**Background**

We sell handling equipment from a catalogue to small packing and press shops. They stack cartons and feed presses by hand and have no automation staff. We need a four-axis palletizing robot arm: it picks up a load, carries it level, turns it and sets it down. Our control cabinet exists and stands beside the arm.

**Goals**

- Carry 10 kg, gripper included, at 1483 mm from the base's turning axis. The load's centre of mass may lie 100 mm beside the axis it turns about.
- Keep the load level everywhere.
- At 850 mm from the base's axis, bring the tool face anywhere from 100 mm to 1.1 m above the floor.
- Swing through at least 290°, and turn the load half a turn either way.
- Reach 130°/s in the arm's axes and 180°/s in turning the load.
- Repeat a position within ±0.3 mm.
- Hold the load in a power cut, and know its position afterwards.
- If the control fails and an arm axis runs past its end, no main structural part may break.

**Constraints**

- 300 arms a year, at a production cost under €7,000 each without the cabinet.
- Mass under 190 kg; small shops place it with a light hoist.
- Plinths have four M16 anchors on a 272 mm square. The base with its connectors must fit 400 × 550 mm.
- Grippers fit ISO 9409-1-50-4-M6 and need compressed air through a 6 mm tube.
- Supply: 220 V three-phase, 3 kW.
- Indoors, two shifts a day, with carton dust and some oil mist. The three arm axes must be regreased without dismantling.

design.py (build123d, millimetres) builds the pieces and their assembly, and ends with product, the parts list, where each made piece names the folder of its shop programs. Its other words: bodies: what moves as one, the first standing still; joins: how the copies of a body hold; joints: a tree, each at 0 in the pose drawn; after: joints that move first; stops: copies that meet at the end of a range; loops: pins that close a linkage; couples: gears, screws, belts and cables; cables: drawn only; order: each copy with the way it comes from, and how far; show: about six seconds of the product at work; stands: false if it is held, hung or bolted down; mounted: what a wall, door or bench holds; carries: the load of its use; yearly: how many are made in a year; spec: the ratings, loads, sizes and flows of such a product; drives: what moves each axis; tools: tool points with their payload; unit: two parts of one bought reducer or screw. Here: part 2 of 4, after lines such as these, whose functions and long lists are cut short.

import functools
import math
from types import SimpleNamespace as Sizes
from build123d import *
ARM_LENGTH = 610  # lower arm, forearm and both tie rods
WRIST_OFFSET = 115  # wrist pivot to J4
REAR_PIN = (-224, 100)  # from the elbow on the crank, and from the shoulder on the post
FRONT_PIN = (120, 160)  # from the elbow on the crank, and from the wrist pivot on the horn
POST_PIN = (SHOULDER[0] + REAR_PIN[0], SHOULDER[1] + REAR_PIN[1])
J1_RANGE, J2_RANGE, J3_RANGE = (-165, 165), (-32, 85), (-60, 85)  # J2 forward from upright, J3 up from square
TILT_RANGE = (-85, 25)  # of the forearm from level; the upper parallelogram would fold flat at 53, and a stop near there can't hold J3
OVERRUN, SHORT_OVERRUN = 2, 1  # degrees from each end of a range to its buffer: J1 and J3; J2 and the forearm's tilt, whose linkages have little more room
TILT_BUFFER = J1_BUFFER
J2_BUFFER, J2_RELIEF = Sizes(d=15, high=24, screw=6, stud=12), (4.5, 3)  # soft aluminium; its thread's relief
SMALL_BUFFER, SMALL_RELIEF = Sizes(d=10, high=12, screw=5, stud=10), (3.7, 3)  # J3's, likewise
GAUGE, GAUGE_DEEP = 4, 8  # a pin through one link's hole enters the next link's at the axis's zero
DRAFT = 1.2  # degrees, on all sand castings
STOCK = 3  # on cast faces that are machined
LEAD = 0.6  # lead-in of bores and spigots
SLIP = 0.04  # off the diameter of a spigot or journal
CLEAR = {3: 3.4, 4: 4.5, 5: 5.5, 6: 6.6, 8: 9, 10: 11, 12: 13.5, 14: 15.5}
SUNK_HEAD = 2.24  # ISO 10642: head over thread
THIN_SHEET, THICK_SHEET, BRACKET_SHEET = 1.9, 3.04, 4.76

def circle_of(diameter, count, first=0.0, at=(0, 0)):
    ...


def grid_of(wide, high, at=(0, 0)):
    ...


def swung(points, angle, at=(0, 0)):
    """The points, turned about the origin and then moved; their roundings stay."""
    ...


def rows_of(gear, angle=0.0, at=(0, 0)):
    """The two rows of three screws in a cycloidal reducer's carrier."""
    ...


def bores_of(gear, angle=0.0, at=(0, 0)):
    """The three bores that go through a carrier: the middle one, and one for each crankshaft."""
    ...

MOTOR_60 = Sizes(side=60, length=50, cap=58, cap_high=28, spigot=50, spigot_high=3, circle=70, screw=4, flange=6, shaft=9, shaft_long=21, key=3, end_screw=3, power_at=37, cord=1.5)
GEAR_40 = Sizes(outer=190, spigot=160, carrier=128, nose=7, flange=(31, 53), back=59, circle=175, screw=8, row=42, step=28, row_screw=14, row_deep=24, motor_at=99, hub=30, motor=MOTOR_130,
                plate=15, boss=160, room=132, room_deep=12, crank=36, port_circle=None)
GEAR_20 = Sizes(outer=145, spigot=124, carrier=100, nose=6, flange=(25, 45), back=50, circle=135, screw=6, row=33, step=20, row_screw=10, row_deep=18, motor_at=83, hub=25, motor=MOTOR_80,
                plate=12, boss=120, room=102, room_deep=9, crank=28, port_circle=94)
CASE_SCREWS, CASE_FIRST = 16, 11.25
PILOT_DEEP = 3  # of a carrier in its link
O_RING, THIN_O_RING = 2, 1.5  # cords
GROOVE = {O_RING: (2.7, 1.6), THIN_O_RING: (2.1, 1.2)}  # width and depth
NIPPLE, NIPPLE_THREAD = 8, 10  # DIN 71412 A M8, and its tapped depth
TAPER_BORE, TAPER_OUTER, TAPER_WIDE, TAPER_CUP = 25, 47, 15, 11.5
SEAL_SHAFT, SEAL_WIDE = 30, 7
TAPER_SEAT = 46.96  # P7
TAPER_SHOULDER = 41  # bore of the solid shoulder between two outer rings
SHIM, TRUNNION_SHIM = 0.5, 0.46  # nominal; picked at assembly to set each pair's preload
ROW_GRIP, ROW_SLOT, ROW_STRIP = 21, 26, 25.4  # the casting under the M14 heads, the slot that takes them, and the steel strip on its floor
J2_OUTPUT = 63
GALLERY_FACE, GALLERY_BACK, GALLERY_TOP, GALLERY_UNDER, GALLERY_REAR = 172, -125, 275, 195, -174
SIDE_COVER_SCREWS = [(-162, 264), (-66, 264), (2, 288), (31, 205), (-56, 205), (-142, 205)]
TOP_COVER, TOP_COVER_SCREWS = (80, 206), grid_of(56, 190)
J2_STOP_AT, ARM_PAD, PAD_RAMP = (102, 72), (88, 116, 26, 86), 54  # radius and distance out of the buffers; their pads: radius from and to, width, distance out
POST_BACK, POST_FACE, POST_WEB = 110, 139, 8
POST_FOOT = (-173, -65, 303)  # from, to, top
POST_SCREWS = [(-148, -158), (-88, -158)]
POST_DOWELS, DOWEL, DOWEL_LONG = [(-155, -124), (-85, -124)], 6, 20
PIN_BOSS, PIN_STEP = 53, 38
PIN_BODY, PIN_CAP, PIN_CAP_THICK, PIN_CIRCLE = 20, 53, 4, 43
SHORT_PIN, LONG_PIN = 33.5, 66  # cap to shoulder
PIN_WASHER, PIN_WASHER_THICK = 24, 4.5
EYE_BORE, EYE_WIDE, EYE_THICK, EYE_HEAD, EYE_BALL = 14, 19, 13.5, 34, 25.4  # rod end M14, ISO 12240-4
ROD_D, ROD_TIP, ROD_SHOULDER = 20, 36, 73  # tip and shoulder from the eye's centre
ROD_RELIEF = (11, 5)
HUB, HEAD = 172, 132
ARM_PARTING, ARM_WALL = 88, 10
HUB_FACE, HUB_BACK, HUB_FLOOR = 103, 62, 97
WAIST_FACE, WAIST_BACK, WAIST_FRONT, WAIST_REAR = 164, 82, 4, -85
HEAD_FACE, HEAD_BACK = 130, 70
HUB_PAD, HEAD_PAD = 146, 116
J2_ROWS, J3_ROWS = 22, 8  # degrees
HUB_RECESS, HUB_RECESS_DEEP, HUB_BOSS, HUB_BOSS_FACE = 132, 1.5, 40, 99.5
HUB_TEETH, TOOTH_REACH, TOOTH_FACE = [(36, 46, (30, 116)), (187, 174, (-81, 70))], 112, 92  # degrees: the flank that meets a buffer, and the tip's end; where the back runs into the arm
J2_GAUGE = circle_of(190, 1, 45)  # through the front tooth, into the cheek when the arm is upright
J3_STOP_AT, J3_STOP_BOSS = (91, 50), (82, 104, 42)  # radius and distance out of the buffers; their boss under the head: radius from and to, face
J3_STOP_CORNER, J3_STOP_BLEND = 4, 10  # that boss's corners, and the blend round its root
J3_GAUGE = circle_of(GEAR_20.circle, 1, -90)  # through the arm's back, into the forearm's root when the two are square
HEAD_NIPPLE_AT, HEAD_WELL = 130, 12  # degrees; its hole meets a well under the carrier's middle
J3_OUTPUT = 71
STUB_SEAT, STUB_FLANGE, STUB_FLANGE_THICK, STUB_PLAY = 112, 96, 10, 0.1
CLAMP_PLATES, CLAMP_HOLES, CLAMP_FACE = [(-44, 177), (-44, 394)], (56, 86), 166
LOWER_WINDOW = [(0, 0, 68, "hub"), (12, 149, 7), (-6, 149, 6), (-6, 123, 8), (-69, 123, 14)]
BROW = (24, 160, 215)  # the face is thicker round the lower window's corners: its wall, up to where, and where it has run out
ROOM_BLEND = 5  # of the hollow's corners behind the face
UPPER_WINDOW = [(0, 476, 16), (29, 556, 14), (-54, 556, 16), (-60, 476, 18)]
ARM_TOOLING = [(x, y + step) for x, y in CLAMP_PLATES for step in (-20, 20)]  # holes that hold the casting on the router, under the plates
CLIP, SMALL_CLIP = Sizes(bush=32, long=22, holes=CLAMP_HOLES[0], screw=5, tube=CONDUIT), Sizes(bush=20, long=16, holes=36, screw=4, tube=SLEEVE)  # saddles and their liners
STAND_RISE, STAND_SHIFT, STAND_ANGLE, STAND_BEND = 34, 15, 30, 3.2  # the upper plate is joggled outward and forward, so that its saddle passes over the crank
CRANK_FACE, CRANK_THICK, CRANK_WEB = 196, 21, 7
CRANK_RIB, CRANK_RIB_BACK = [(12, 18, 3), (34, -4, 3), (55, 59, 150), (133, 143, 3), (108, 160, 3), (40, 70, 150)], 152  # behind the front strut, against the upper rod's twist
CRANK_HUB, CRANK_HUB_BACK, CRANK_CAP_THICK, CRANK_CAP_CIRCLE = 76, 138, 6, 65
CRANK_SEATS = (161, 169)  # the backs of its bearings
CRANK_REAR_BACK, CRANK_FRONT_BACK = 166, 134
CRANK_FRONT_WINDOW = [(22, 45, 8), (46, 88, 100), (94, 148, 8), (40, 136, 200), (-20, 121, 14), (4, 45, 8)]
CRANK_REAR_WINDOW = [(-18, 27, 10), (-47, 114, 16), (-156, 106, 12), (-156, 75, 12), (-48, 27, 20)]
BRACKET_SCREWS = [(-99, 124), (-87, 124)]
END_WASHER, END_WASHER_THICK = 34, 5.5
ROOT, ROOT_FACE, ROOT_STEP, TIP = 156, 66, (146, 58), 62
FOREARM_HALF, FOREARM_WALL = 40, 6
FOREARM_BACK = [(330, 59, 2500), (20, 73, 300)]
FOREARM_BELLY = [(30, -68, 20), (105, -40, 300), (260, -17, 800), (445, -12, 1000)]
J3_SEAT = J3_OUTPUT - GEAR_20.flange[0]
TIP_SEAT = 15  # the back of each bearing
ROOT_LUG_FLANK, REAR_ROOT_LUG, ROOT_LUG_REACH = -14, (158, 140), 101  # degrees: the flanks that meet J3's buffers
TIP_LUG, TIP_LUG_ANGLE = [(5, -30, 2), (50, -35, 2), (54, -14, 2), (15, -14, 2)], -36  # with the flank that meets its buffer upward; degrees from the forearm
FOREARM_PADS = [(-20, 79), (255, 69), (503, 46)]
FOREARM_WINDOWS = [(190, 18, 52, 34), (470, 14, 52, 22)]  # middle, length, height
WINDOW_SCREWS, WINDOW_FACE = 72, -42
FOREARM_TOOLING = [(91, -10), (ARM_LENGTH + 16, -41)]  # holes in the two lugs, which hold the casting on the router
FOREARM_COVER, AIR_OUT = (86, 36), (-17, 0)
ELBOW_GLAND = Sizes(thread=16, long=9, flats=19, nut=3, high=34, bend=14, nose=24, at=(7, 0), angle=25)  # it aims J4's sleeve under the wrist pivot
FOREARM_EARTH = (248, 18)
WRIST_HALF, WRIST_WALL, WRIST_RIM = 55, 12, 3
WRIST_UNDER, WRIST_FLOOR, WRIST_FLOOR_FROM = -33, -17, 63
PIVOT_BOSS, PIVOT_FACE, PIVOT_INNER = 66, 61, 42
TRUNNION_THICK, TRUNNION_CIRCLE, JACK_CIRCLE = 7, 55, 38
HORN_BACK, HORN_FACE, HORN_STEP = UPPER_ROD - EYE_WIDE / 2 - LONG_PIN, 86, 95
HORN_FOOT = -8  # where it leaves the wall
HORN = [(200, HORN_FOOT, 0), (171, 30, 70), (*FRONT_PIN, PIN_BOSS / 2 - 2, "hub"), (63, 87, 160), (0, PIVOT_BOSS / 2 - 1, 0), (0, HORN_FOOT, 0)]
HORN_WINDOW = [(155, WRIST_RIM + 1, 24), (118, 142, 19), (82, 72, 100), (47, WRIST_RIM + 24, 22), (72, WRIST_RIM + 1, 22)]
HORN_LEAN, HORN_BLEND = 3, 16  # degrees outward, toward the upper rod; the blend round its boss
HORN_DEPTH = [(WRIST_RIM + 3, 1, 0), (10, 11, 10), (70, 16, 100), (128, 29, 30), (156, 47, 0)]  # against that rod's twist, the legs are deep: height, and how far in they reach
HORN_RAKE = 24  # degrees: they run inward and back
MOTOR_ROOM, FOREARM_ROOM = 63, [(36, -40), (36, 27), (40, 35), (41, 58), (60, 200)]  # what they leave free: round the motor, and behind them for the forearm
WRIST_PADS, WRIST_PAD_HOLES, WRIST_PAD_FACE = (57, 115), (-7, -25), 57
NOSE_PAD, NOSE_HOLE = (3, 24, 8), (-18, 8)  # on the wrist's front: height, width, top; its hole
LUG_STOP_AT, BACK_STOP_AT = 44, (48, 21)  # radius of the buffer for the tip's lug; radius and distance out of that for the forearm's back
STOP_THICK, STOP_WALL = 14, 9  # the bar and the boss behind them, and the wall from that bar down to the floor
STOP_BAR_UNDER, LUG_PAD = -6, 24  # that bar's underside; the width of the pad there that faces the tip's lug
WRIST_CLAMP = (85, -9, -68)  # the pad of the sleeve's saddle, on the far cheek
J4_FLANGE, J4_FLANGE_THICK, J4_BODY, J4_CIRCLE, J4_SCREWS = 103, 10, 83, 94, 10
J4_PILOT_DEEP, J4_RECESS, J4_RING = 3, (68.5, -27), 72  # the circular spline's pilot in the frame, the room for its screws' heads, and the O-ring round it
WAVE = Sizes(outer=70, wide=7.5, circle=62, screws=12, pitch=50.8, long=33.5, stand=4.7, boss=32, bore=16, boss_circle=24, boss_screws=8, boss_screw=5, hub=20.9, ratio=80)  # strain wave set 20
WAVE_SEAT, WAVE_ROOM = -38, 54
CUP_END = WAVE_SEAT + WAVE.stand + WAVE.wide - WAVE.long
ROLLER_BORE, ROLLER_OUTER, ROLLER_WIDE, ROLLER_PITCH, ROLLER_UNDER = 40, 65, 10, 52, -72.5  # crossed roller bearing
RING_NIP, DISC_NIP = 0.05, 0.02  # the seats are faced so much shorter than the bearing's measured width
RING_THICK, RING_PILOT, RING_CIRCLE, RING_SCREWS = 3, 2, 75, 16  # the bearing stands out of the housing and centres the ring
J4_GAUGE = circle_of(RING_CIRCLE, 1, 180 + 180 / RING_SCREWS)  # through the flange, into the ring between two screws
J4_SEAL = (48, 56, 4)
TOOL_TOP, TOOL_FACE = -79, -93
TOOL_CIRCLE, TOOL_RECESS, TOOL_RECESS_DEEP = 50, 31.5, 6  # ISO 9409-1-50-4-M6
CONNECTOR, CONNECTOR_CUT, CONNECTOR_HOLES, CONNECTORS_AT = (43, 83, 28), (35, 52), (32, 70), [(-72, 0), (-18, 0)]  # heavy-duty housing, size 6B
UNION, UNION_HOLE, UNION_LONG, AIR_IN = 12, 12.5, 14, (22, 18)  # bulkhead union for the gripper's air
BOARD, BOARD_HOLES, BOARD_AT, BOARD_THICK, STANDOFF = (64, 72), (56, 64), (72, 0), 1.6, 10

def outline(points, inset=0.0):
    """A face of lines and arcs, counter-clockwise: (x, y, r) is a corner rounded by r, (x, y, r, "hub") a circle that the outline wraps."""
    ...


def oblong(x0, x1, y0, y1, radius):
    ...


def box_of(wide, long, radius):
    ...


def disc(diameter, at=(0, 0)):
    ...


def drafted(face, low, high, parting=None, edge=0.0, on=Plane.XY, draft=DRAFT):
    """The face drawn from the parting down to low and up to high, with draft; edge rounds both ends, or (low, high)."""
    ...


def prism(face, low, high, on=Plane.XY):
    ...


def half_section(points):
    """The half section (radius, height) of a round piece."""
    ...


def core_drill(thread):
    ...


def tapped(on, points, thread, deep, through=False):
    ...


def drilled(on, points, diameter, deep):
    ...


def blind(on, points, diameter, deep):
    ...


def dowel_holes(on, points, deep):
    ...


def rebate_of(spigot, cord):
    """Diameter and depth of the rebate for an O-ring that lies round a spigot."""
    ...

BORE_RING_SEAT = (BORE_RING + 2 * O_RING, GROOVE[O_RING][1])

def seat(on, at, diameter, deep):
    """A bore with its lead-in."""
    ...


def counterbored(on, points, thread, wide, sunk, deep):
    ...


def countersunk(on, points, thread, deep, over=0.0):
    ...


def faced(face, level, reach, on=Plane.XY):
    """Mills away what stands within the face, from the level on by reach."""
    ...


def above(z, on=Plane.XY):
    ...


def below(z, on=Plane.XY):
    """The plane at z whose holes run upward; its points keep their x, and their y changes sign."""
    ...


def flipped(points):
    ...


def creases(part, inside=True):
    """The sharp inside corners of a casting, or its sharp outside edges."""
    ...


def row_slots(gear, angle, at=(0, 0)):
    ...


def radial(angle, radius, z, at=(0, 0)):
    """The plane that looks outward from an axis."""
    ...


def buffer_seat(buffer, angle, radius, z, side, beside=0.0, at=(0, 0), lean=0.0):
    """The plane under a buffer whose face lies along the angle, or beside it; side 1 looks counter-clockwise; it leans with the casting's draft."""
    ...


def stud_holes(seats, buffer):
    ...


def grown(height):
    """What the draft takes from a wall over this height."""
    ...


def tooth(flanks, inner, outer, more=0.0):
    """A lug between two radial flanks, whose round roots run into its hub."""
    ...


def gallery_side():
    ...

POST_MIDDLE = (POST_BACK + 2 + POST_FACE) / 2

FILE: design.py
POST_TOP = POST_FOOT[2] - 0.65  # the foot's drafted top, where the countersunk heads lie
PIN_HOLES = functools.partial(circle_of, PIN_CIRCLE, 4, 0)


@functools.cache
def post_casting():
    x0, x1, top = POST_FOOT
    side = [(x0 + 2, top - 10, 3), (x1 - 3, top - 10, 3), (x1 - 3, 465, 400), (*POST_PIN, PIN_BOSS / 2 - 2, "hub"), (x0 + 2, 400, 420)]
    pocket = [(x0 + 11, top + 14, 6), (x1 - 12, top + 14, 6), (x1 - 12, 460, 400), (x1 + 3, 527, 5), (x1 - 42, 535, 5), (x0 + 11, 398, 370)]
    rib = [(-126, top - 5, 2), (-118, top - 5, 2), (-118, 425, 250), (-76, 545, 2), (-84, 548, 2), (-126, 426, 258)]
    with BuildPart() as post:
        add(drafted(outline(side), POST_BACK + 2, POST_FACE, POST_MIDDLE, 2))
        add(drafted(outline(pocket), POST_MIDDLE + POST_WEB / 2, POST_FACE + 1, POST_FACE + 1, 3, draft=3), mode=Mode.SUBTRACT)
        add(drafted(outline(pocket), POST_BACK + 1, POST_MIDDLE - POST_WEB / 2, POST_BACK + 1, 3, draft=3), mode=Mode.SUBTRACT)
        slope = outline([(top - 10, POST_MIDDLE, 0), (550, POST_MIDDLE, 0), (550, POST_FACE - 2, 0), (410, GALLERY_FACE - 10, 400), (top - 10, GALLERY_FACE - 2, 0)])
        add(drafted(outline(rib), POST_MIDDLE, GALLERY_FACE) & prism(slope, x0, x1, Plane.YZ))
        add(drafted(oblong(x0, x1, GALLERY_TOP - STOCK, top, 3), POST_BACK, GALLERY_FACE, POST_MIDDLE, 1.5))
        add(drafted(disc(PIN_BOSS, POST_PIN), POST_BACK - STOCK, POST_FACE + 0.5, POST_MIDDLE, (0, 2)))
        add(drafted(disc(PIN_STEP, POST_PIN), POST_FACE, POST_FACE + 2.5, edge=1))
    return post.part


def pin_seat(on, at, deep):
    """Bore and cap screws of a rod pin."""
    seat(on, at, PIN_BODY, deep)
    tapped(on, PIN_HOLES(at), 3, 8)


UPRIGHT = Plane((0, 0, 0), (1, 0, 0), (0, 1, 0))  # in a link's own frame: x and y as on the floor, z upward


def make_rear_post():
    with BuildPart() as post:
        add(post_casting())
        faced(disc(1000), GALLERY_TOP, -2 * STOCK, UPRIGHT)
        faced(disc(PIN_BOSS + 2, POST_PIN), POST_BACK, -2 * STOCK)
        pin_seat(below(POST_BACK), flipped([POST_PIN])[0], SHORT_PIN)
        countersunk(above(POST_TOP, UPRIGHT), POST_SCREWS, 8, POST_TOP - GALLERY_TOP, 0.5)
        dowel_holes(below(GALLERY_TOP, UPRIGHT), flipped(POST_DOWELS), DOWEL_LONG / 2 + 1)
    return post.part


# ======== Lower arm
ARM_HEAD = (0, ARM_LENGTH)
ARM_PLAN = [(0, 0, HUB / 2, "hub"), (WAIST_FRONT, 168, 260), (WAIST_FRONT, 445, 400), (*ARM_HEAD, HEAD / 2, "hub"), (WAIST_REAR, 470, 600)]
ARM_SIDE = [(-100, HUB_BACK, 0), (95, HUB_BACK, 120), (190, WAIST_BACK, 200), (440, WAIST_BACK, 200), (535, HEAD_BACK, 120), (700, HEAD_BACK, 0),
            (700, HEAD_FACE, 0), (546, HEAD_FACE, 60), (458, WAIST_FACE, 80), (112, WAIST_FACE, 60), (22, HUB_FACE, 60), (-100, HUB_FACE, 0)]
CLAMP_SCREWS = grid_of(*CLAMP_HOLES, CLAMP_PLATES[0]) + grid_of(*CLAMP_HOLES, CLAMP_PLATES[1])[:2]
J3_STOPS = [(ROOT_LUG_FLANK + J3_RANGE[0] - OVERRUN, 1), (REAR_ROOT_LUG[0] + J3_RANGE[1] + OVERRUN, -1)]
J3_SEATS = [buffer_seat(SMALL_BUFFER, angle, *J3_STOP_AT, side, at=ARM_HEAD, lean=-DRAFT) for angle, side in J3_STOPS]
HUB_NIPPLE, HEAD_NIPPLE = above(HUB_BOSS_FACE), radial(HEAD_NIPPLE_AT, HEAD / 2, ARM_PARTING, ARM_HEAD)
ARM_GAUGE = swung(J3_GAUGE, 0, ARM_HEAD)


def hub_tooth(flank, tip, back):
    """A radial flank with a round root, and a long back; it bears its buffer's 32 kN."""
    side, root = math.copysign(1, tip - flank), HUB / 2 + 0.5
    corners = [(HUB_PAD / 2 + 2, flank - 18 * side, 2), (HUB / 2 - 3, flank - 18 * side, 2), (root, flank, 7), (TOOTH_REACH, flank, 3), (TOOTH_REACH, tip, 14)]
    points = [swung([(radius, 0, rounding)], angle)[0] for radius, angle, rounding in corners] + [(*back, 2), swung([(HUB_PAD / 2 + 2, 0, 2)], tip + 12 * side)[0]]
    return outline(points[::int(side)], -grown(ARM_PARTING - J2_STOP_AT[1]))


@functools.cache
def arm_outside():
    with BuildPart() as arm:
        add(drafted(outline(ARM_PLAN), HUB_BACK - 10, WAIST_FACE + 10, ARM_PARTING))
        add(prism(outline(ARM_SIDE), -HUB, HUB, Plane.YZ), mode=Mode.INTERSECT)
        crests = [e for e in arm.edges() if abs((e @ 0).Z - ARM_PARTING) > 1 and abs((e @ 1).Z - ARM_PARTING) > 1 and abs((e @ 0).Y - (e @ 1).Y) > 0.01]
        fillet([e for e in crests if e.center().Z > ARM_PARTING], 14)
        fillet([e for e in crests if e.center().Z < ARM_PARTING], 5)
        add(drafted(disc(HUB_PAD), J2_OUTPUT - PILOT_DEEP - STOCK, ARM_PARTING, ARM_PARTING))
        add(drafted(disc(HEAD_PAD, ARM_HEAD), J3_OUTPUT - PILOT_DEEP - STOCK, ARM_PARTING, ARM_PARTING))
        fillet(creases(arm.part), 3)
        add([drafted(hub_tooth(*sizes), HUB_BACK + 0.5, TOOTH_FACE, ARM_PARTING, 1.5) for sizes in HUB_TEETH])
        low, high = (swung([(r, -side * SMALL_BUFFER.high, J3_STOP_CORNER) for r in J3_STOP_BOSS[:2]], angle, ARM_HEAD) for angle, side in J3_STOPS)
        add(drafted(outline(high + low[::-1], -grown(WAIST_BACK - J3_STOP_AT[1])), J3_STOP_BOSS[2], WAIST_BACK, WAIST_BACK, 1))
        fillet(arm.edges(Select.NEW), J3_STOP_BLEND)
        add([drafted(disc(17, p), WAIST_FACE - 20, CLAMP_FACE + 2) for p in CLAMP_SCREWS])
        add(drafted(disc(STUB_FLANGE - 2 * STOCK, ARM_HEAD), STUB_SEAT + STOCK, HEAD_FACE + 1, HEAD_FACE + 1, 3, draft=3), mode=Mode.SUBTRACT)
    return arm.part


@functools.cache
def arm_room():
    """The hollow of the arm and its two windows, with the prints of their core."""
    brow = WAIST_FACE + ARM_WALL - BROW[0]
    side = ARM_SIDE[:-3] + [(BROW[2], WAIST_FACE, 60), (BROW[1], brow, 60), (ARM_SIDE[-3][0], brow, 60)] + ARM_SIDE[-2:]
    with BuildPart() as room:
        add(drafted(outline(ARM_PLAN, ARM_WALL), HUB_BACK, WAIST_FACE, ARM_PARTING))
        add(prism(outline(side, ARM_WALL), -HUB, HUB, Plane.YZ), mode=Mode.INTERSECT)
        fillet([e for e in creases(room.part, False) if e.center().Z > WAIST_BACK + ARM_WALL + 0.5], ROOM_BLEND)
        add(prism(oblong(-HUB, HUB, -HUB, HUB_PAD / 2 + 7, 1), 0, 200), mode=Mode.SUBTRACT)
        add(prism(oblong(-HUB, HUB, UPPER_WINDOW[1][1] - 4, 2 * ARM_LENGTH, 1), 0, 200), mode=Mode.SUBTRACT)
        add([drafted(disc(16, p), WAIST_FACE - 18, WAIST_FACE, WAIST_FACE, 3) for p in CLAMP_SCREWS], mode=Mode.SUBTRACT)
        add(drafted(outline(LOWER_WINDOW), HUB_FLOOR, WAIST_FACE + 26, HUB_FLOOR + 4, (3, 0)))
        add(drafted(outline(UPPER_WINDOW), ARM_PARTING + 10, WAIST_FACE + 26))
        add(drafted(disc(HUB_RECESS), HUB_FLOOR - HUB_RECESS_DEEP, HUB_FLOOR + 3, HUB_FLOOR + 3, 1))
        add(drafted(disc(HUB_BOSS), HUB_FLOOR - 3, HUB_BOSS_FACE, edge=1.5), mode=Mode.SUBTRACT)
    return room.part


def make_lower_arm():
    with BuildPart() as arm:
        add(arm_outside())
        add(arm_room(), mode=Mode.SUBTRACT)
        for at, gear, output, pad, rows in (((0, 0), GEAR_40, J2_OUTPUT, HUB_PAD, J2_ROWS), (ARM_HEAD, GEAR_20, J3_OUTPUT, HEAD_PAD, J3_ROWS)):
            faced(disc(pad + 4, at), output - PILOT_DEEP, -2 * STOCK)
            seat(below(output - PILOT_DEEP), flipped([at])[0], gear.carrier, PILOT_DEEP)
            drilled(below(output), flipped(bores_of(gear, rows, at)), *BORE_RING_SEAT)
        # grease goes in on the output side of both reducers
        blind(below(J3_OUTPUT), flipped([ARM_HEAD]), HEAD_WELL, ARM_PARTING - J3_OUTPUT + 5)
        for port, deep in ((HUB_NIPPLE, HUB_BOSS_FACE - J2_OUTPUT), (HEAD_NIPPLE, HEAD / 2 - 2)):
            drilled(port, [(0, 0)], core_drill(NIPPLE), deep)
            tapped(port, [(0, 0)], NIPPLE, NIPPLE_THREAD, through=True)
        stud_holes(J3_SEATS, SMALL_BUFFER)
        drilled(above(TOOTH_FACE), J2_GAUGE, GAUGE, TOOTH_FACE - HUB_BACK)
        drilled(below(HEAD_BACK - 2), flipped(ARM_GAUGE), GAUGE, 2 * ARM_WALL)
        for slot in row_slots(GEAR_40, J2_ROWS):
            faced(slot, J2_OUTPUT + ROW_GRIP, HUB_FACE - J2_OUTPUT - ROW_GRIP)
        drilled(above(HUB_FLOOR), rows_of(GEAR_40, J2_ROWS), CLEAR[GEAR_40.row_screw], HUB_FLOOR - J2_OUTPUT)
        seat(above(HEAD_FACE), ARM_HEAD, STUB_FLANGE, HEAD_FACE - STUB_SEAT)
        faced(disc(STUB_FLANGE, ARM_HEAD), HEAD_FACE, 10)
        drilled(above(STUB_SEAT), rows_of(GEAR_20, J3_ROWS, ARM_HEAD), CLEAR[GEAR_20.row_screw], STUB_SEAT - J3_OUTPUT)
        faced(oblong(-HUB, HUB, 100, 480, 1), CLAMP_FACE, 2 * STOCK)
        tapped(above(CLAMP_FACE), CLAMP_SCREWS, 5, 12)
        drilled(above(CLAMP_FACE), ARM_TOOLING, CLEAR[6], CLAMP_FACE - HUB_BACK)
    return arm.part


# ======== Bell crank
CRANK_MIDDLE = CRANK_FACE - 2 - CRANK_THICK / 2
CRANK_PLAN = [(7, 0, 31, "hub"), (58, 58, 150), (*FRONT_PIN, PIN_BOSS / 2 - 2, "hub"), (-50, 127, 600), (*REAR_PIN, PIN_BOSS / 2 - 2, "hub"), (-120, 42, 500)]
CRANK_CAP_SCREWS = circle_of(CRANK_CAP_CIRCLE, 4)


@functools.cache
def crank_casting():
    low, high = CRANK_MIDDLE - CRANK_THICK / 2, CRANK_MIDDLE + CRANK_THICK / 2
    with BuildPart() as crank:
        add(drafted(outline(CRANK_PLAN), low, high, CRANK_MIDDLE, 2))
        add(drafted(outline(CRANK_PLAN, 7), CRANK_MIDDLE + CRANK_WEB / 2, high + 1, high + 1, 3, draft=3), mode=Mode.SUBTRACT)
        add(drafted(outline(CRANK_PLAN, 7), low - 1, CRANK_MIDDLE - CRANK_WEB / 2, low - 1, 3, draft=3), mode=Mode.SUBTRACT)
        for window in (CRANK_FRONT_WINDOW, CRANK_REAR_WINDOW):
            add([drafted(outline(window, -0.25), *sorted((end, CRANK_MIDDLE)), end) for end in (low - 1, high + 1)], mode=Mode.SUBTRACT)
        for at, diameter, back in (((0, 0), CRANK_HUB + 1, CRANK_HUB_BACK), (REAR_PIN, PIN_BOSS + 1, CRANK_REAR_BACK), (FRONT_PIN, PIN_BOSS + 1, CRANK_FRONT_BACK)):
            add(drafted(disc(diameter, at), back - STOCK * (at == (0, 0)), CRANK_FACE + STOCK, CRANK_MIDDLE, (2, 0)))
        add(drafted(outline([(*p, 6, "hub") for p in BRACKET_SCREWS]), low + 1, CRANK_FACE + STOCK, CRANK_MIDDLE))
        add(drafted(outline(CRANK_RIB), CRANK_RIB_BACK, CRANK_MIDDLE, CRANK_MIDDLE, 2))
    return crank.part


def bearing_bore(x, low, high, backs):
    """A seat from each side, with a solid shoulder between the outer rings."""
    seat(below(low), (x, 0), TAPER_SEAT, backs[0] - low)
    seat(above(high), (x, 0), TAPER_SEAT, high - backs[1])
    drilled(above(high), [(x, 0)], TAPER_SHOULDER, high - low)


TAPER_CORE = TAPER_SHOULDER - 2 * STOCK


def crank_core():
    return drafted(disc(TAPER_CORE), CRANK_HUB_BACK - 24, CRANK_FACE + 24, CRANK_MIDDLE)


def make_bell_crank():
    with BuildPart() as crank:
        add(crank_casting())
        faced(disc(1000), CRANK_FACE, 2 * STOCK)
        faced(disc(CRANK_HUB + 4), CRANK_HUB_BACK, -2 * STOCK)
        bearing_bore(0, CRANK_HUB_BACK, CRANK_FACE, CRANK_SEATS)
        tapped(above(CRANK_FACE), CRANK_CAP_SCREWS + BRACKET_SCREWS, 4, 11)
        pin_seat(above(CRANK_FACE), REAR_PIN, SHORT_PIN)
        pin_seat(above(CRANK_FACE), FRONT_PIN, LONG_PIN)
    return crank.part


# ======== Forearm
FOREARM_TIP = (ARM_LENGTH, 0)
FOREARM_PLAN = [*FOREARM_BELLY, (*FOREARM_TIP, TIP / 2 - 1, "hub"), *FOREARM_BACK[:1], (*FOREARM_BACK[1][:2], 10)]
WINDOW_HOLES = [(x + side * WINDOW_SCREWS / 2, y) for x, y, _, _ in FOREARM_WINDOWS for side in (-1, 1)]
CASE_HOLES_20 = circle_of(GEAR_20.circle, CASE_SCREWS, CASE_FIRST)


@functools.cache
def forearm_outside():
    with BuildPart() as arm:
        add(drafted(outline(FOREARM_PLAN), 1 - FOREARM_HALF, FOREARM_HALF - 1, 0, 8))
        add(drafted(disc(ROOT + 2), -FOREARM_HALF - STOCK, ROOT_FACE + STOCK, 0))
        add(drafted(disc(TIP + 1, FOREARM_TIP), -FOREARM_HALF - STOCK, FOREARM_HALF + STOCK, 0))
        fillet([e for e in creases(arm.part) if e.center().X > ARM_LENGTH - TIP], 3)
        add(drafted(outline(swung([(73, 0, 3), (ROOT_LUG_REACH + 2, 0, 4)], ROOT_LUG_FLANK) + [(99, 9, 4), (72, 7, 3)], -grown(J3_STOP_BOSS[2])), 0, ROOT_STEP[1] - 1, edge=2.5))
        fillet([e for e in creases(arm.part) if e.center().X < ROOT], 3)
        add(drafted(tooth(REAR_ROOT_LUG, ROOT / 2 + 1, ROOT_LUG_REACH, grown(J3_STOP_BOSS[2])), 0, ROOT_STEP[1] - 1, edge=2.5))
        add(drafted(outline(swung(TIP_LUG, TIP_LUG_ANGLE, FOREARM_TIP)), -11, 11, 0, 1.5))
        for x, top in FOREARM_PADS:
            add(drafted(oblong(x - 7, x + 7, top - 10, top, 2), -17, 17, 0, 1))
        for x, y, _, high in FOREARM_WINDOWS:
            add(drafted(oblong(x - FOREARM_COVER[0] / 2, x + FOREARM_COVER[0] / 2, y - high / 2 - 7, y + high / 2 + 7, 6), WINDOW_FACE - 2, -20, -20))
        add(drafted(disc(16, FOREARM_EARTH), WINDOW_FACE - 2, -20, -20))
    return arm.part

@functools.cache
def forearm_rooms():
    """The hollow of the arm with its two windows, and the bores at root and tip; with the prints of their cores"""
    with BuildPart() as room:
        add(drafted(outline(FOREARM_PLAN, FOREARM_WALL), 1 + FOREARM_WALL - FOREARM_HALF, FOREARM_HALF - 1 - FOREARM_WALL, 0, 3))
        add([prism(disc(ROOT + 6), -50, 50), prism(disc(TIP + 10, FOREARM_TIP), -50, 50)], mode=Mode.SUBTRACT)
        add([drafted(disc(14, p), -FOREARM_HALF, WINDOW_FACE + 17, edge=2) for p in [*WINDOW_HOLES, FOREARM_EARTH]], mode=Mode.SUBTRACT)
        for x, y, long, high in FOREARM_WINDOWS:
            add(drafted(oblong(x - long / 2, x + long / 2, y - high / 2, y + high / 2, 8), WINDOW_FACE - 26, -20, -20))
    with BuildPart() as root:
        add(drafted(disc(GEAR_20.spigot - 2 * STOCK), 0, ROOT_FACE + 26))
        add(drafted(disc(GEAR_20.outer + 1 - STOCK), -FOREARM_HALF - 26, J3_SEAT - STOCK, 0))
    return room.part, root.part, drafted(disc(TAPER_CORE, FOREARM_TIP), -FOREARM_HALF - 24, FOREARM_HALF + 24, 0)


def make_forearm():
    with BuildPart() as arm:
        add(forearm_outside())
        for room in forearm_rooms()[:2]:
            add(room, mode=Mode.SUBTRACT)
        faced(disc(ROOT + 6), ROOT_FACE, 2 * STOCK)
        faced(disc(ROOT + 6), -FOREARM_HALF, -2 * STOCK)
        seat(below(-FOREARM_HALF), (0, 0), GEAR_20.outer + 1, J3_SEAT + FOREARM_HALF)
        drilled(above(ROOT_FACE), [(0, 0)], GEAR_20.spigot, ROOT_FACE - J3_SEAT)
        faced(disc(ROOT + 3) - disc(ROOT_STEP[0]), ROOT_STEP[1], ROOT_FACE - ROOT_STEP[1] + 1)
        tapped(below(J3_SEAT), CASE_HOLES_20, GEAR_20.screw, 15)
        blind(above(ROOT_FACE), J3_GAUGE, GAUGE, GAUGE_DEEP)
        for side in (1, -1):
            faced(disc(TIP + 4, FOREARM_TIP), side * FOREARM_HALF, side * 2 * STOCK)
        bearing_bore(ARM_LENGTH, -FOREARM_HALF, FOREARM_HALF, (-TIP_SEAT, TIP_SEAT))
        faced(oblong(ROOT / 2 + 20, ARM_LENGTH - TIP, -50, 90, 1), WINDOW_FACE, -2 * STOCK)
        tapped(below(WINDOW_FACE), flipped(WINDOW_HOLES), 4, 10)
        tapped(below(WINDOW_FACE), flipped([FOREARM_EARTH]), 5, 10)
        drilled(above(ROOT_FACE), FOREARM_TOOLING, CLEAR[6], ROOT_FACE + FOREARM_HALF)
    return arm.part


# ======== Wrist frame
J4_AT = (WRIST_OFFSET, 0)
TRUNNION_SCREWS = circle_of(TRUNNION_CIRCLE, 6, 30)
WRIST_PAD_SCREWS = [(x, y) for x in WRIST_PADS for y in WRIST_PAD_HOLES]
J4_HOLES = circle_of(J4_CIRCLE, J4_SCREWS, 18)
WRIST_MOTOR_SCREWS, WRIST_MOTOR_THREAD = circle_of(MOTOR_60.circle, 4, 45, J4_AT), 7.2  # blind, so that no grease gets out
NOSE_PLANE = Plane.YZ.offset(WRIST_OFFSET + WRIST_HALF + NOSE_PAD[0])
BACK_SPAN = (ARM_LENGTH - FOREARM_BACK[0][0], FOREARM_BACK[0][1])
BACK_SLOPE = math.degrees(math.atan2(BACK_SPAN[1], BACK_SPAN[0]) - math.asin((TIP / 2 - 1) / math.hypot(*BACK_SPAN)))  # of the forearm's back, at its tip
BACK_STOP = (180 - BACK_SLOPE + TILT_RANGE[0] - SHORT_OVERRUN, grown(BACK_STOP_AT[1]) + 1 - TIP / 2)  # where that back lies at the lower stop: angle, and distance beside it
LUG_STOP = TIP_LUG_ANGLE + TILT_RANGE[1] + SHORT_OVERRUN  # the angle of the tip's lug at the upper stop
TILT_SEATS = [buffer_seat(TILT_BUFFER, BACK_STOP[0], *BACK_STOP_AT, 1, BACK_STOP[1]), buffer_seat(TILT_BUFFER, LUG_STOP, LUG_STOP_AT, 0, -1, TIP_LUG[2][1])]
WRIST_CLAMP_SCREWS = circle_of(SMALL_CLIP.holes, 2, 90, WRIST_CLAMP[:2])


def wrist_plan(half):
    return outline([(-60, -half, 0), (*J4_AT, half, "hub"), (-60, half, 0)])


def horn():
    """Two legs that carry the upper rod's pin. They bear J3's peak torque against either tilt buffer, 6 kN in the rod, at 120 MPa."""
    inner, top, deep = WRIST_HALF - WRIST_WALL, FRONT_PIN[1] + PIN_BOSS, WRIST_HALF - WRIST_WALL - HORN_DEPTH[0][1]
    rake, lean = (-deep * math.tan(math.radians(HORN_RAKE)), 0, -deep), (top - HORN_FOOT) * math.tan(math.radians(HORN_LEAN))
    window = outline(HORN_WINDOW, -grown(HORN_FACE - inner))
    blend = outline([(0, inner + 1, 0), (PIN_BOSS / 2 + 2.5 * HORN_BLEND, inner + 1, 0), (PIN_BOSS / 2 + 1, HORN_FACE - HORN_BLEND, HORN_BLEND), (PIN_BOSS / 2 - 1, HORN_FACE - 4, 0), (0, HORN_FACE - 4, 0)])
    with BuildPart() as legs:
        for face, end, mode in ((outline(HORN), inner, Mode.ADD), (window, HORN_FACE, Mode.SUBTRACT)):
            wall = drafted(face, inner, HORN_FACE, end)
            add(wall + Solid.extrude(wall.faces().sort_by(Axis.Z)[0], rake), mode=mode)
        add(drafted(wrist_plan(WRIST_HALF + lean), HORN_FOOT - 1, top, top, on=UPRIGHT, draft=HORN_LEAN), mode=Mode.INTERSECT)
        fillet([e for e in creases(legs.part, False) if min((e @ 0).Z, (e @ 1).Z) > inner + 1 and min((e @ 0).Y, (e @ 1).Y) > 0], 3)
        add(Solid.revolve(Plane.XZ * blend, 360, Axis.Z).translate(FRONT_PIN) & (drafted(outline(HORN, 0.6), inner, HORN_FACE) - prism(outline(HORN_WINDOW, -4), 0, HORN_FACE)))
        add(prism(outline([(-60, -40, 0), *((*p, 0) for p in FOREARM_ROOM), (-60, top, 0)]), 0, inner), mode=Mode.SUBTRACT)
        add(prism(box_of(MOTOR_ROOM, MOTOR_ROOM, 4).translate(J4_AT), WRIST_FLOOR, top, UPRIGHT), mode=Mode.SUBTRACT)
        add(prism(outline([(HORN_DEPTH[0][0], 0, 0), (top, 0, 0), (top, HORN_DEPTH[-1][1], 0), *HORN_DEPTH[::-1]]), 0, HORN[0][0], Plane.YZ), mode=Mode.SUBTRACT)
    return legs.part


@functools.cache
def wrist_casting():
    front, inner, under = WRIST_OFFSET + WRIST_HALF + 8, WRIST_HALF - WRIST_WALL, WRIST_UNDER - STOCK
    low = [(0, under, 0), (front, under, 0), (front, WRIST_RIM, 0), (52, WRIST_RIM, 30), (14, PIVOT_BOSS / 2 - 6, 0), (0, PIVOT_BOSS / 2 - 6, 0)]
    (back_seat, lug_seat), bar, half = TILT_SEATS, STOP_BAR_UNDER, TILT_BUFFER.d / 2
    with BuildPart() as frame:
        add(drafted(outline(low), -WRIST_HALF - 1, WRIST_HALF + 1, 0))
        add(prism(wrist_plan(WRIST_HALF), under - 1, PIVOT_BOSS, UPRIGHT), mode=Mode.INTERSECT)
        add(prism(wrist_plan(inner), WRIST_FLOOR - 2, PIVOT_BOSS, UPRIGHT), mode=Mode.SUBTRACT)
        fillet([e for e in creases(frame.part, False) if e.center().Y > WRIST_RIM - 2 and e.center().X > 1.5 and math.hypot(max(e.center().X - WRIST_OFFSET, 0), e.center().Z) > WRIST_HALF - 1], 3)
        add(horn())
        add(prism(oblong(LUG_STOP_AT - half, WRIST_FLOOR_FROM + STOP_WALL, WRIST_FLOOR - 8, bar + STOP_THICK, 3), -inner - 1, inner + 1))
        add(prism(oblong(-70, WRIST_FLOOR_FROM, -inner, inner, 6), under - 1, bar, UPRIGHT), mode=Mode.SUBTRACT)
        corners = [back_seat.origin + back_seat.x_dir * along - back_seat.z_dir * back for along, back in ((-BACK_STOP_AT[0], 0), (-BACK_STOP_AT[0], STOP_THICK), (half, STOP_THICK), (half, 0))]
        add(prism(outline([(p.X, p.Y, 1) for p in corners]), BACK_STOP_AT[1] - half, inner + 1))
        add(prism(oblong(-half, WRIST_FLOOR_FROM + STOP_WALL / 2 - LUG_STOP_AT, -LUG_PAD / 2, LUG_PAD / 2, 2), -STOP_THICK, 0, lug_seat))
        add(prism(disc(2 * inner - 3, J4_AT), WRIST_FLOOR - 3, WRIST_FLOOR + 2, UPRIGHT))
        for side in (1, -1):
            add(drafted(disc(PIVOT_BOSS + 2).rotate(Axis.Z, 180), *sorted((side * PIVOT_INNER, side * (PIVOT_FACE + STOCK))), side * PIVOT_INNER))
        add(drafted(disc(PIN_BOSS + 1, FRONT_PIN), HORN_BACK - STOCK, HORN_FACE, edge=3))
        add(drafted(disc(PIN_STEP, FRONT_PIN), HORN_FACE - 1, HORN_STEP, edge=1.5))
        add(drafted(oblong(WRIST_OFFSET + inner + 2, NOSE_PLANE.origin.X, under, NOSE_PAD[2], 2), -NOSE_PAD[1] / 2, NOSE_PAD[1] / 2, 0, 1))
        for x in WRIST_PADS:
            add(drafted(oblong(x - 6, x + 6, WRIST_PAD_HOLES[1] - 6, WRIST_PAD_HOLES[0] + 6, 4), WRIST_HALF - 4, WRIST_PAD_FACE, edge=1))
        add(drafted(outline([(*p, 7, "hub") for p in WRIST_CLAMP_SCREWS]), WRIST_CLAMP[2], -inner, -inner, 1))
    return frame.part


def make_wrist_frame():
    sole = below(WRIST_UNDER, UPRIGHT)
    with BuildPart() as frame:
        add(wrist_casting())
        faced(disc(1000), WRIST_UNDER, -2 * STOCK, UPRIGHT)
        # the pilots of circular spline and motor are bored in one set-up
        seat(sole, J4_AT, WAVE.outer, J4_PILOT_DEEP)
        drilled(sole, [J4_AT], J4_RECESS[0], J4_RECESS[1] - WRIST_UNDER)
        drilled(sole, [J4_AT], MOTOR_60.spigot, WRIST_FLOOR - WRIST_UNDER + STOCK)
        faced(disc(2 * (WRIST_HALF - WRIST_WALL) - 2, J4_AT), WRIST_FLOOR, STOCK, UPRIGHT)
        drilled(above(WRIST_FLOOR, UPRIGHT), [J4_AT], *rebate_of(MOTOR_60.spigot, MOTOR_60.cord))
        tapped(sole, [(WRIST_OFFSET + x, y) for x, y in J4_HOLES], 4, 10)
        tapped(above(WRIST_FLOOR, UPRIGHT), WRIST_MOTOR_SCREWS, 4, WRIST_MOTOR_THREAD)
        for side, on in ((1, above(PIVOT_FACE)), (-1, below(-PIVOT_FACE))):
            faced(disc(PIVOT_BOSS + 6), side * PIVOT_FACE, side * 2 * STOCK)
            seat(on, (0, 0), SEAL_SHAFT, PIVOT_FACE - PIVOT_INNER)
            tapped(on, TRUNNION_SCREWS, 4, 11)
        faced(disc(PIN_BOSS + 2, FRONT_PIN), HORN_BACK, -24)
        pin_seat(below(HORN_BACK), flipped([FRONT_PIN])[0], LONG_PIN)
        tapped(above(WRIST_PAD_FACE), WRIST_PAD_SCREWS, 4, 8)
        tapped(below(WRIST_CLAMP[2]), flipped(WRIST_CLAMP_SCREWS), SMALL_CLIP.screw, 10)
        tapped(NOSE_PLANE, [NOSE_HOLE], 3, 6)
        stud_holes(TILT_SEATS, TILT_BUFFER)
    return frame.part


# ======== Turned pieces: axis z, each from its half section
def plate_section(gear):
    high, recess, motor = gear.motor_at - gear.flange[1], gear.back - gear.flange[1] + 0.5, gear.motor.spigot / 2
    rebate, deep = rebate_of(gear.motor.spigot, gear.motor.cord)
    return [(gear.spigot / 2, 0, LEAD), (gear.outer / 2, 0, LEAD), (gear.outer / 2, gear.plate, LEAD), (gear.boss / 2, gear.plate), (gear.boss / 2, high, LEAD), (rebate / 2, high), (rebate / 2, high - deep),
            (motor, high - deep, 0.3), (motor, gear.room_deep), (gear.room / 2, gear.room_deep), (gear.room / 2, recess), (gear.spigot / 2, recess)]


def vent_plane(gear):
    """The grease outlet, at the top: in the rim, or beside the motor where the plate lies sunk in its link."""
    high = gear.motor_at - gear.flange[1]
    return Plane((0, gear.port_circle / 2, high)) if gear.port_circle else radial(90, gear.boss / 2, high - 12)


def port_deep(gear):
    return 1 + (gear.motor_at - gear.flange[1] - gear.room_deep if gear.port_circle else (gear.boss - gear.motor.spigot) / 2)


def motor_plate(gear):
    """Closes the reducer's grease room and carries the motor"""
    with BuildPart() as plate:
        revolve(half_section(plate_section(gear)), Axis.Z)
        drilled(above(gear.plate), circle_of(gear.circle, CASE_SCREWS, CASE_FIRST), CLEAR[gear.screw], gear.plate)
        tapped(above(gear.motor_at - gear.flange[1]), circle_of(gear.motor.circle, 4, 45), gear.motor.screw, 2 * gear.motor.screw)
        drilled(vent_plane(gear), [(0, 0)], core_drill(NIPPLE), port_deep(gear))
        tapped(vent_plane(gear), [(0, 0)], NIPPLE, NIPPLE_THREAD, through=True)
    return plate.part


def make_shoulder_motor_plate():
    return motor_plate(GEAR_40)


def make_elbow_motor_plate():
    return motor_plate(GEAR_20)


STUB_SHOULDER = CRANK_SEATS[0] - TAPER_WIDE - STUB_SEAT
STUB_END = CRANK_SEATS[1] + TAPER_WIDE - STUB_SEAT - SHIM
STUB_SECTION = [(0, 0), (STUB_FLANGE / 2 - STUB_PLAY / 2, 0, LEAD), (STUB_FLANGE / 2 - STUB_PLAY / 2, STUB_FLANGE_THICK, LEAD), (SEAL_SHAFT / 2, STUB_FLANGE_THICK), (SEAL_SHAFT / 2, STUB_SHOULDER, LEAD),
                (TAPER_BORE / 2, STUB_SHOULDER), (TAPER_BORE / 2, STUB_END, LEAD), (0, STUB_END)]


def make_elbow_shaft():
    """The crank's stub shaft; the elbow's six screws pass through its flange"""
    with BuildPart() as shaft:
        revolve(half_section(STUB_SECTION), Axis.Z)
        drilled(above(STUB_FLANGE_THICK), rows_of(GEAR_20), CLEAR[GEAR_20.row_screw], STUB_FLANGE_THICK)
        tapped(above(STUB_END), [(0, 0)], 8, 18)
    return shaft.part


def washer_section(outer, thick, thread):
    head = SUNK_HEAD * thread / 2
    return [(CLEAR[thread] / 2, 0), (outer / 2, 0, 0.3), (outer / 2, thick, LEAD), (head, thick), (CLEAR[thread] / 2, thick - head + CLEAR[thread] / 2)]


END_WASHER_SECTION = washer_section(END_WASHER, END_WASHER_THICK, 8)
PIN_WASHER_SECTION = washer_section(PIN_WASHER, PIN_WASHER_THICK, 6)


def make_bearing_washer():
    with BuildPart() as washer:
        revolve(half_section(END_WASHER_SECTION), Axis.Z)
    return washer.part


def make_pin_washer():
    with BuildPart() as washer:
        revolve(half_section(PIN_WASHER_SECTION), Axis.Z)
    return washer.part


CRANK_CAP_SECTION = [(0, -3), (TAPER_OUTER / 2 - SLIP, -3, LEAD), (TAPER_OUTER / 2 - SLIP, 0), (CRANK_HUB / 2, 0, 0.3), (CRANK_HUB / 2, CRANK_CAP_THICK, LEAD), (0, CRANK_CAP_THICK)]
M4_SINK = (7.5, 4.2)


def make_crank_cap():
    with BuildPart() as cap:
        revolve(half_section(CRANK_CAP_SECTION), Axis.Z)
        counterbored(above(CRANK_CAP_THICK), CRANK_CAP_SCREWS, 4, *M4_SINK, CRANK_CAP_THICK)
    return cap.part


TRUNNION_SHOULDER = PIVOT_FACE + TRUNNION_SHIM - TIP_SEAT - TAPER_WIDE
TRUNNION_END = TRUNNION_SHOULDER + TAPER_WIDE + 2
TRUNNION_SECTION = [(0, -TRUNNION_END), (TAPER_BORE / 2, -TRUNNION_END, LEAD), (TAPER_BORE / 2, -TRUNNION_SHOULDER), (SEAL_SHAFT / 2 - SLIP / 4, -TRUNNION_SHOULDER, LEAD), (SEAL_SHAFT / 2 - SLIP / 4, 0),
                    (PIVOT_BOSS / 2, 0, 0.3), (PIVOT_BOSS / 2, TRUNNION_THICK, LEAD), (0, TRUNNION_THICK)]
JACK_HOLES, WRENCH_HOLES = circle_of(JACK_CIRCLE, 2, 90), circle_of(TRUNNION_CIRCLE, 2, 120)


def make_wrist_trunnion():
    """One from each side, through the wrist's cheek into a bearing in the forearm; a pin wrench lines up its screws, and two tapped holes jack it out."""
    with BuildPart() as trunnion:
        revolve(half_section(TRUNNION_SECTION), Axis.Z)
        counterbored(above(TRUNNION_THICK), TRUNNION_SCREWS, 4, *M4_SINK, TRUNNION_THICK)
        tapped(above(TRUNNION_THICK), JACK_HOLES, 4, TRUNNION_THICK, through=True)
        drilled(above(TRUNNION_THICK), WRENCH_HOLES, 4, TRUNNION_THICK)
    return trunnion.part


def pin_section(long):
    body, journal, end = PIN_BODY / 2 - SLIP / 4, EYE_BORE / 2 - SLIP / 4, long + EYE_WIDE - 0.5
    return [(0, -end), (journal, -end, LEAD), (journal, -long), (body, -long, LEAD), (body, 0), (PIN_CAP / 2, 0, 0.3), (PIN_CAP / 2, PIN_CAP_THICK, LEAD), (0, PIN_CAP_THICK)]


def rod_pin(long):
    """The black cap and the pin are one piece; the rod end's ball is clamped against its shoulder."""
    with BuildPart() as pin:
        revolve(half_section(pin_section(long)), Axis.Z)
        countersunk(above(PIN_CAP_THICK), PIN_HOLES(), 3, PIN_CAP_THICK)
        tapped(below(0.5 - long - EYE_WIDE), [(0, 0)], 6, 15)
    return pin.part


def make_short_pin():
    return rod_pin(SHORT_PIN)


def make_long_pin():
    return rod_pin(LONG_PIN)


ROD_END = [(0, ROD_TIP), (EYE_BORE / 2, ROD_TIP, 1.5), (EYE_BORE / 2, ROD_SHOULDER - ROD_RELIEF[1]), (ROD_RELIEF[0] / 2, ROD_SHOULDER - ROD_RELIEF[1]), (ROD_RELIEF[0] / 2, ROD_SHOULDER), (ROD_D / 2, ROD_SHOULDER, 1)]


def make_tie_rod():
    """M14 right-hand at z = 0, left-hand at the far end: turning it sets the eyes' distance."""
    with BuildPart() as rod:
        revolve(half_section(ROD_END + [(p[0], ARM_LENGTH - p[1], *p[2:]) for p in ROD_END[::-1]]), Axis.Z)
    return rod.part


def buffer_section(b, relief, wide):
    return [(0, -b.stud), (b.screw / 2, -b.stud, LEAD), (b.screw / 2, -wide), (relief / 2, -wide), (relief / 2, 0), (b.d / 2, 0, 0.3), (b.d / 2, b.high, LEAD), (0, b.high)]


J2_BUFFER_SECTION, SMALL_BUFFER_SECTION = buffer_section(J2_BUFFER, *J2_RELIEF), buffer_section(SMALL_BUFFER, *SMALL_RELIEF)


def make_shoulder_buffer():
    """J2's end stop. It bears the drive's peak torque and the arm's weight, 14 kN; an overrun at full speed and reach, 190 J, crushes it by 7.6 at under 32 kN, and it is replaced"""
    with BuildPart() as buffer:
        revolve(half_section(J2_BUFFER_SECTION), Axis.Z)
    return buffer.part


def make_small_buffer():
    """J3's end stop. It bears the drive's peak torque and the forearm's weight; an overrun at full speed crushes it, and it is replaced"""
    with BuildPart() as buffer:
        revolve(half_section(SMALL_BUFFER_SECTION), Axis.Z)
    return buffer.part


ROLLER_TOP = ROLLER_UNDER + ROLLER_WIDE
J4_FLANGE_UNDER = WRIST_UNDER - J4_FLANGE_THICK
HOUSING_UNDER = ROLLER_UNDER + RING_PILOT + RING_NIP
RING_REBATE, SPLINE_REBATE = rebate_of(ROLLER_OUTER, THIN_O_RING), (J4_RING + 2 * THIN_O_RING, GROOVE[THIN_O_RING][1])
J4_HOUSING_SECTION = [(ROLLER_OUTER / 2, HOUSING_UNDER + RING_REBATE[1], 0.3), (RING_REBATE[0] / 2, HOUSING_UNDER + RING_REBATE[1]), (RING_REBATE[0] / 2, HOUSING_UNDER),
                      (J4_BODY / 2, HOUSING_UNDER, 0.3), (J4_BODY / 2, J4_FLANGE_UNDER), (J4_FLANGE / 2, J4_FLANGE_UNDER, LEAD), (J4_FLANGE / 2, WRIST_UNDER, 0.3),
                      (SPLINE_REBATE[0] / 2, WRIST_UNDER), (SPLINE_REBATE[0] / 2, WRIST_UNDER - SPLINE_REBATE[1]), (WAVE.outer / 2, WRIST_UNDER - SPLINE_REBATE[1], 0.3), (WAVE.outer / 2, WAVE_SEAT), (WAVE_ROOM / 2, WAVE_SEAT),
                      (WAVE_ROOM / 2, ROLLER_TOP), (ROLLER_OUTER / 2, ROLLER_TOP)]
SPLINE_HOLES, CUP_HOLES, RING_HOLES = circle_of(WAVE.circle, WAVE.screws), circle_of(WAVE.boss_circle, WAVE.boss_screws, 22.5), circle_of(RING_CIRCLE, RING_SCREWS)


def make_wrist_housing():
    with BuildPart() as housing:
        revolve(half_section(J4_HOUSING_SECTION), Axis.Z)
        drilled(below(J4_FLANGE_UNDER), J4_HOLES, CLEAR[4], J4_FLANGE_THICK)
        tapped(above(WAVE_SEAT), SPLINE_HOLES, 3, 8)
        tapped(below(HOUSING_UNDER), RING_HOLES, 3, 9)
    return housing.part


RING_SECTION = [(J4_SEAL[1] / 2, -J4_SEAL[2] - 1, 0.3), (ROLLER_OUTER / 2, -J4_SEAL[2] - 1, 0.3), (ROLLER_OUTER / 2, -RING_THICK), (J4_BODY / 2, -RING_THICK, 0.3), (J4_BODY / 2, RING_PILOT, 0.3),
                (ROLLER_OUTER / 2 + SLIP / 4, RING_PILOT, 0.3), (ROLLER_OUTER / 2 + SLIP / 4, 0), (J4_SEAL[1] / 2, 0, 0.3)]


def make_bearing_ring():
    """Centred on the crossed roller bearing's outer ring, which it clamps; it holds the flange's seal."""
    with BuildPart() as ring:
        revolve(half_section(RING_SECTION), Axis.Z)
        drilled(above(RING_PILOT), RING_HOLES, CLEAR[3], RING_THICK + RING_PILOT)
        drilled(above(RING_PILOT), J4_GAUGE, GAUGE, RING_THICK + RING_PILOT)
    return ring.part


CLAMP_DISC_BORE = WAVE.bore + 0.1
CLAMP_DISC_SECTION = [(CLAMP_DISC_BORE / 2, ROLLER_TOP, 0.5), (J4_SEAL[0] / 2, ROLLER_TOP, 0.3), (J4_SEAL[0] / 2, CUP_END - 1, 0.3), (WAVE.boss / 2, CUP_END - 1), (WAVE.boss / 2, CUP_END), (CLAMP_DISC_BORE / 2, CUP_END, 0.3)]


def make_clamp_disc():
    """On the tool flange's spigot, between the flexspline and the bearing's inner ring"""
    with BuildPart() as clamp:
        revolve(half_section(CLAMP_DISC_SECTION), Axis.Z)
        drilled(above(CUP_END), CUP_HOLES, CLEAR[WAVE.boss_screw], CUP_END - ROLLER_TOP)
    return clamp.part


JOURNAL_TOP, CUP_SPIGOT, CUP_SPIGOT_TOP = ROLLER_TOP - DISC_NIP, WAVE.bore - 0.01, CUP_END + 4
TOOL_SECTION = [(0, TOOL_FACE + TOOL_RECESS_DEEP), (TOOL_RECESS / 2, TOOL_FACE + TOOL_RECESS_DEEP), (TOOL_RECESS / 2, TOOL_FACE, LEAD), (J4_BODY / 2, TOOL_FACE, 1), (J4_BODY / 2, TOOL_TOP, LEAD), (J4_SEAL[0] / 2, TOOL_TOP),
                (J4_SEAL[0] / 2, ROLLER_UNDER, 0.3), (ROLLER_BORE / 2, ROLLER_UNDER), (ROLLER_BORE / 2, JOURNAL_TOP, LEAD), (CUP_SPIGOT / 2, JOURNAL_TOP), (CUP_SPIGOT / 2, CUP_SPIGOT_TOP, LEAD), (0, CUP_SPIGOT_TOP)]
TOOL_HOLES, TOOL_DOWEL = circle_of(TOOL_CIRCLE, 4, 45), circle_of(TOOL_CIRCLE, 1)


def make_tool_flange():
    """Its face is ISO 9409-1-50-4-M6; the spigot that centres the flexspline is ground with the bearing's journal and the seal's track"""
    with BuildPart() as flange:
        revolve(half_section(TOOL_SECTION), Axis.Z)
        tapped(above(JOURNAL_TOP), CUP_HOLES, WAVE.boss_screw, 10)
        tapped(below(TOOL_FACE), TOOL_HOLES, 6, 9)
        dowel_holes(below(TOOL_FACE), TOOL_DOWEL, 8)
        drilled(above(TOOL_TOP), J4_GAUGE, GAUGE, TOOL_TOP - TOOL_FACE)
    return flange.part


# ======== Sheet pieces: each lies on z = 0
def blank(face, *holes):
    """A flat outline with holes: (diameter, points), or faces."""
    with BuildSketch() as flat:
        add(face)
        for hole in holes:
            add([disc(hole[0], p) for p in hole[1]] if isinstance(hole, tuple) else hole, mode=Mode.SUBTRACT)
    return flat.sketch.face()


def sheet(face, thick):
    with BuildPart() as piece:
        extrude(face, amount=thick, dir=(0, 0, 1))
    return piece.part


def side_cover_flat():
    return blank(gallery_side(), (CLEAR[5], SIDE_COVER_SCREWS))


def make_side_cover():
    return sheet(side_cover_flat(), THIN_SHEET)


def top_cover_flat():
    return blank(oblong(-TOP_COVER[0] / 2, TOP_COVER[0] / 2 - 2, -TOP_COVER[1] / 2, TOP_COVER[1] / 2, 6), (CLEAR[5], TOP_COVER_SCREWS))


def make_top_cover():
    return sheet(top_cover_flat(), THIN_SHEET)


def clamp_plate_flat():
    x, y, ear, waist = CLAMP_HOLES[0] / 2 + 8, CLAMP_HOLES[1] / 2 + 9, CLAMP_HOLES[1] / 2 - 9, CLAMP_HOLES[0] / 2 - 3
    half = [(x, -y, 4), (x, -ear, 4), (waist, -ear, 3), (waist, ear, 3), (x, ear, 4), (x, y, 4)]
    return blank(outline(half + [(-a, -b, r) for a, b, r in half]), (CLEAR[5], grid_of(*CLAMP_HOLES)))


def make_clamp_plate():
    return sheet(clamp_plate_flat(), THIN_SHEET)


STAND_END, STAND_HOLE = 21, 12  # from each bend to the plate's end, and to its screws
STAND_ARCS = 2 * STAND_BEND + THICK_SHEET
STAND_SLOPE = (STAND_RISE - STAND_ARCS * (1 - math.cos(math.radians(STAND_ANGLE)))) / math.sin(math.radians(STAND_ANGLE))
STAND_RUN = STAND_ARCS * math.sin(math.radians(STAND_ANGLE)) + STAND_SLOPE * math.cos(math.radians(STAND_ANGLE))
STAND_WAIST, STAND_SCREWS = CLAMP_HOLES[0] / 2 - 3, circle_of(CLAMP_HOLES[0], 2, 0, (0, -STAND_HOLE))
STAND_SEAT = (STAND_SHIFT, STAND_RUN + STAND_HOLE)


def stand_end():
    """Foot or top, with its ears; its bend starts at y = 0."""
    x = CLAMP_HOLES[0] / 2 + 8
    half = [(x, -STAND_END, 4), (x, -4, 4), (STAND_WAIST, -4, 3), (STAND_WAIST, 0, 0)]
    return [(-a, b, r) for a, b, r in half[::-1]] + half


def make_saddle_stand():
    """The upper clamp plate: its foot lies on z = 0, and the saddle is screwed to its top."""
    first, second = Axis((0, 0, STAND_BEND + THICK_SHEET), (1, 0, 0)), Axis((0, STAND_RUN, STAND_RISE - STAND_BEND), (1, 0, 0))
    slope = outline([(-STAND_WAIST, 0, 0), (STAND_WAIST, 0, 0), (STAND_SHIFT + STAND_WAIST, STAND_SLOPE, 0), (STAND_SHIFT - STAND_WAIST, STAND_SLOPE, 0)])
    edge = Plane.XZ * oblong(-STAND_WAIST, STAND_WAIST, 0, THICK_SHEET, 0)
    with BuildPart() as stand:
        extrude(blank(outline(stand_end()), (CLEAR[5], STAND_SCREWS)), amount=THICK_SHEET, dir=(0, 0, 1))
        revolve(edge, first, STAND_ANGLE)
        add(prism(slope, 0, THICK_SHEET).rotate(first, STAND_ANGLE))
        revolve(edge.translate((STAND_SHIFT, STAND_RUN, STAND_RISE)), second, STAND_ANGLE)
        add(prism(outline(swung(stand_end(), 180, (STAND_SHIFT, STAND_RUN))), STAND_RISE, STAND_RISE + THICK_SHEET))
        tapped(above(STAND_RISE + THICK_SHEET), circle_of(CLAMP_HOLES[0], 2, 0, STAND_SEAT), 5, THICK_SHEET, through=True)
    return stand.part


def screw_strip_flat():
    ends = [(0, side * GEAR_40.step, ROW_STRIP / 2, "hub") for side in (-1, 1)]
    return blank(outline(ends), (CLEAR[GEAR_40.row_screw], [(0, k * GEAR_40.step) for k in (-1, 0, 1)]))


def make_screw_strip():
    """Spreads the load of three M14 heads over the casting, to 110 MPa"""
    return sheet(screw_strip_flat(), BRACKET_SHEET)


def trunnion_shim_flat():
    return blank(disc(PIVOT_BOSS), (SEAL_SHAFT + 1, [(0, 0)]), (CLEAR[4], TRUNNION_SCREWS))


def make_trunnion_shim():
    """Under each trunnion's flange: a thinner one raises the preload of the wrist's bearings"""
    return sheet(trunnion_shim_flat(), TRUNNION_SHIM)


def forearm_cover_flat():
    long, high = FOREARM_COVER
    return blank(oblong(-long / 2, long / 2, -high / 2, high / 2, 6), (CLEAR[4], circle_of(WINDOW_SCREWS, 2)), (ELBOW_GLAND.thread + 0.4, [ELBOW_GLAND.at]), (UNION_HOLE, [AIR_OUT]))


def make_forearm_cover():
    return sheet(forearm_cover_flat(), THIN_SHEET)


CONNECTOR_SCREWS = [p for at in CONNECTORS_AT for p in grid_of(*CONNECTOR_HOLES, at)]
BOARD_SCREWS = grid_of(*BOARD_HOLES, BOARD_AT)
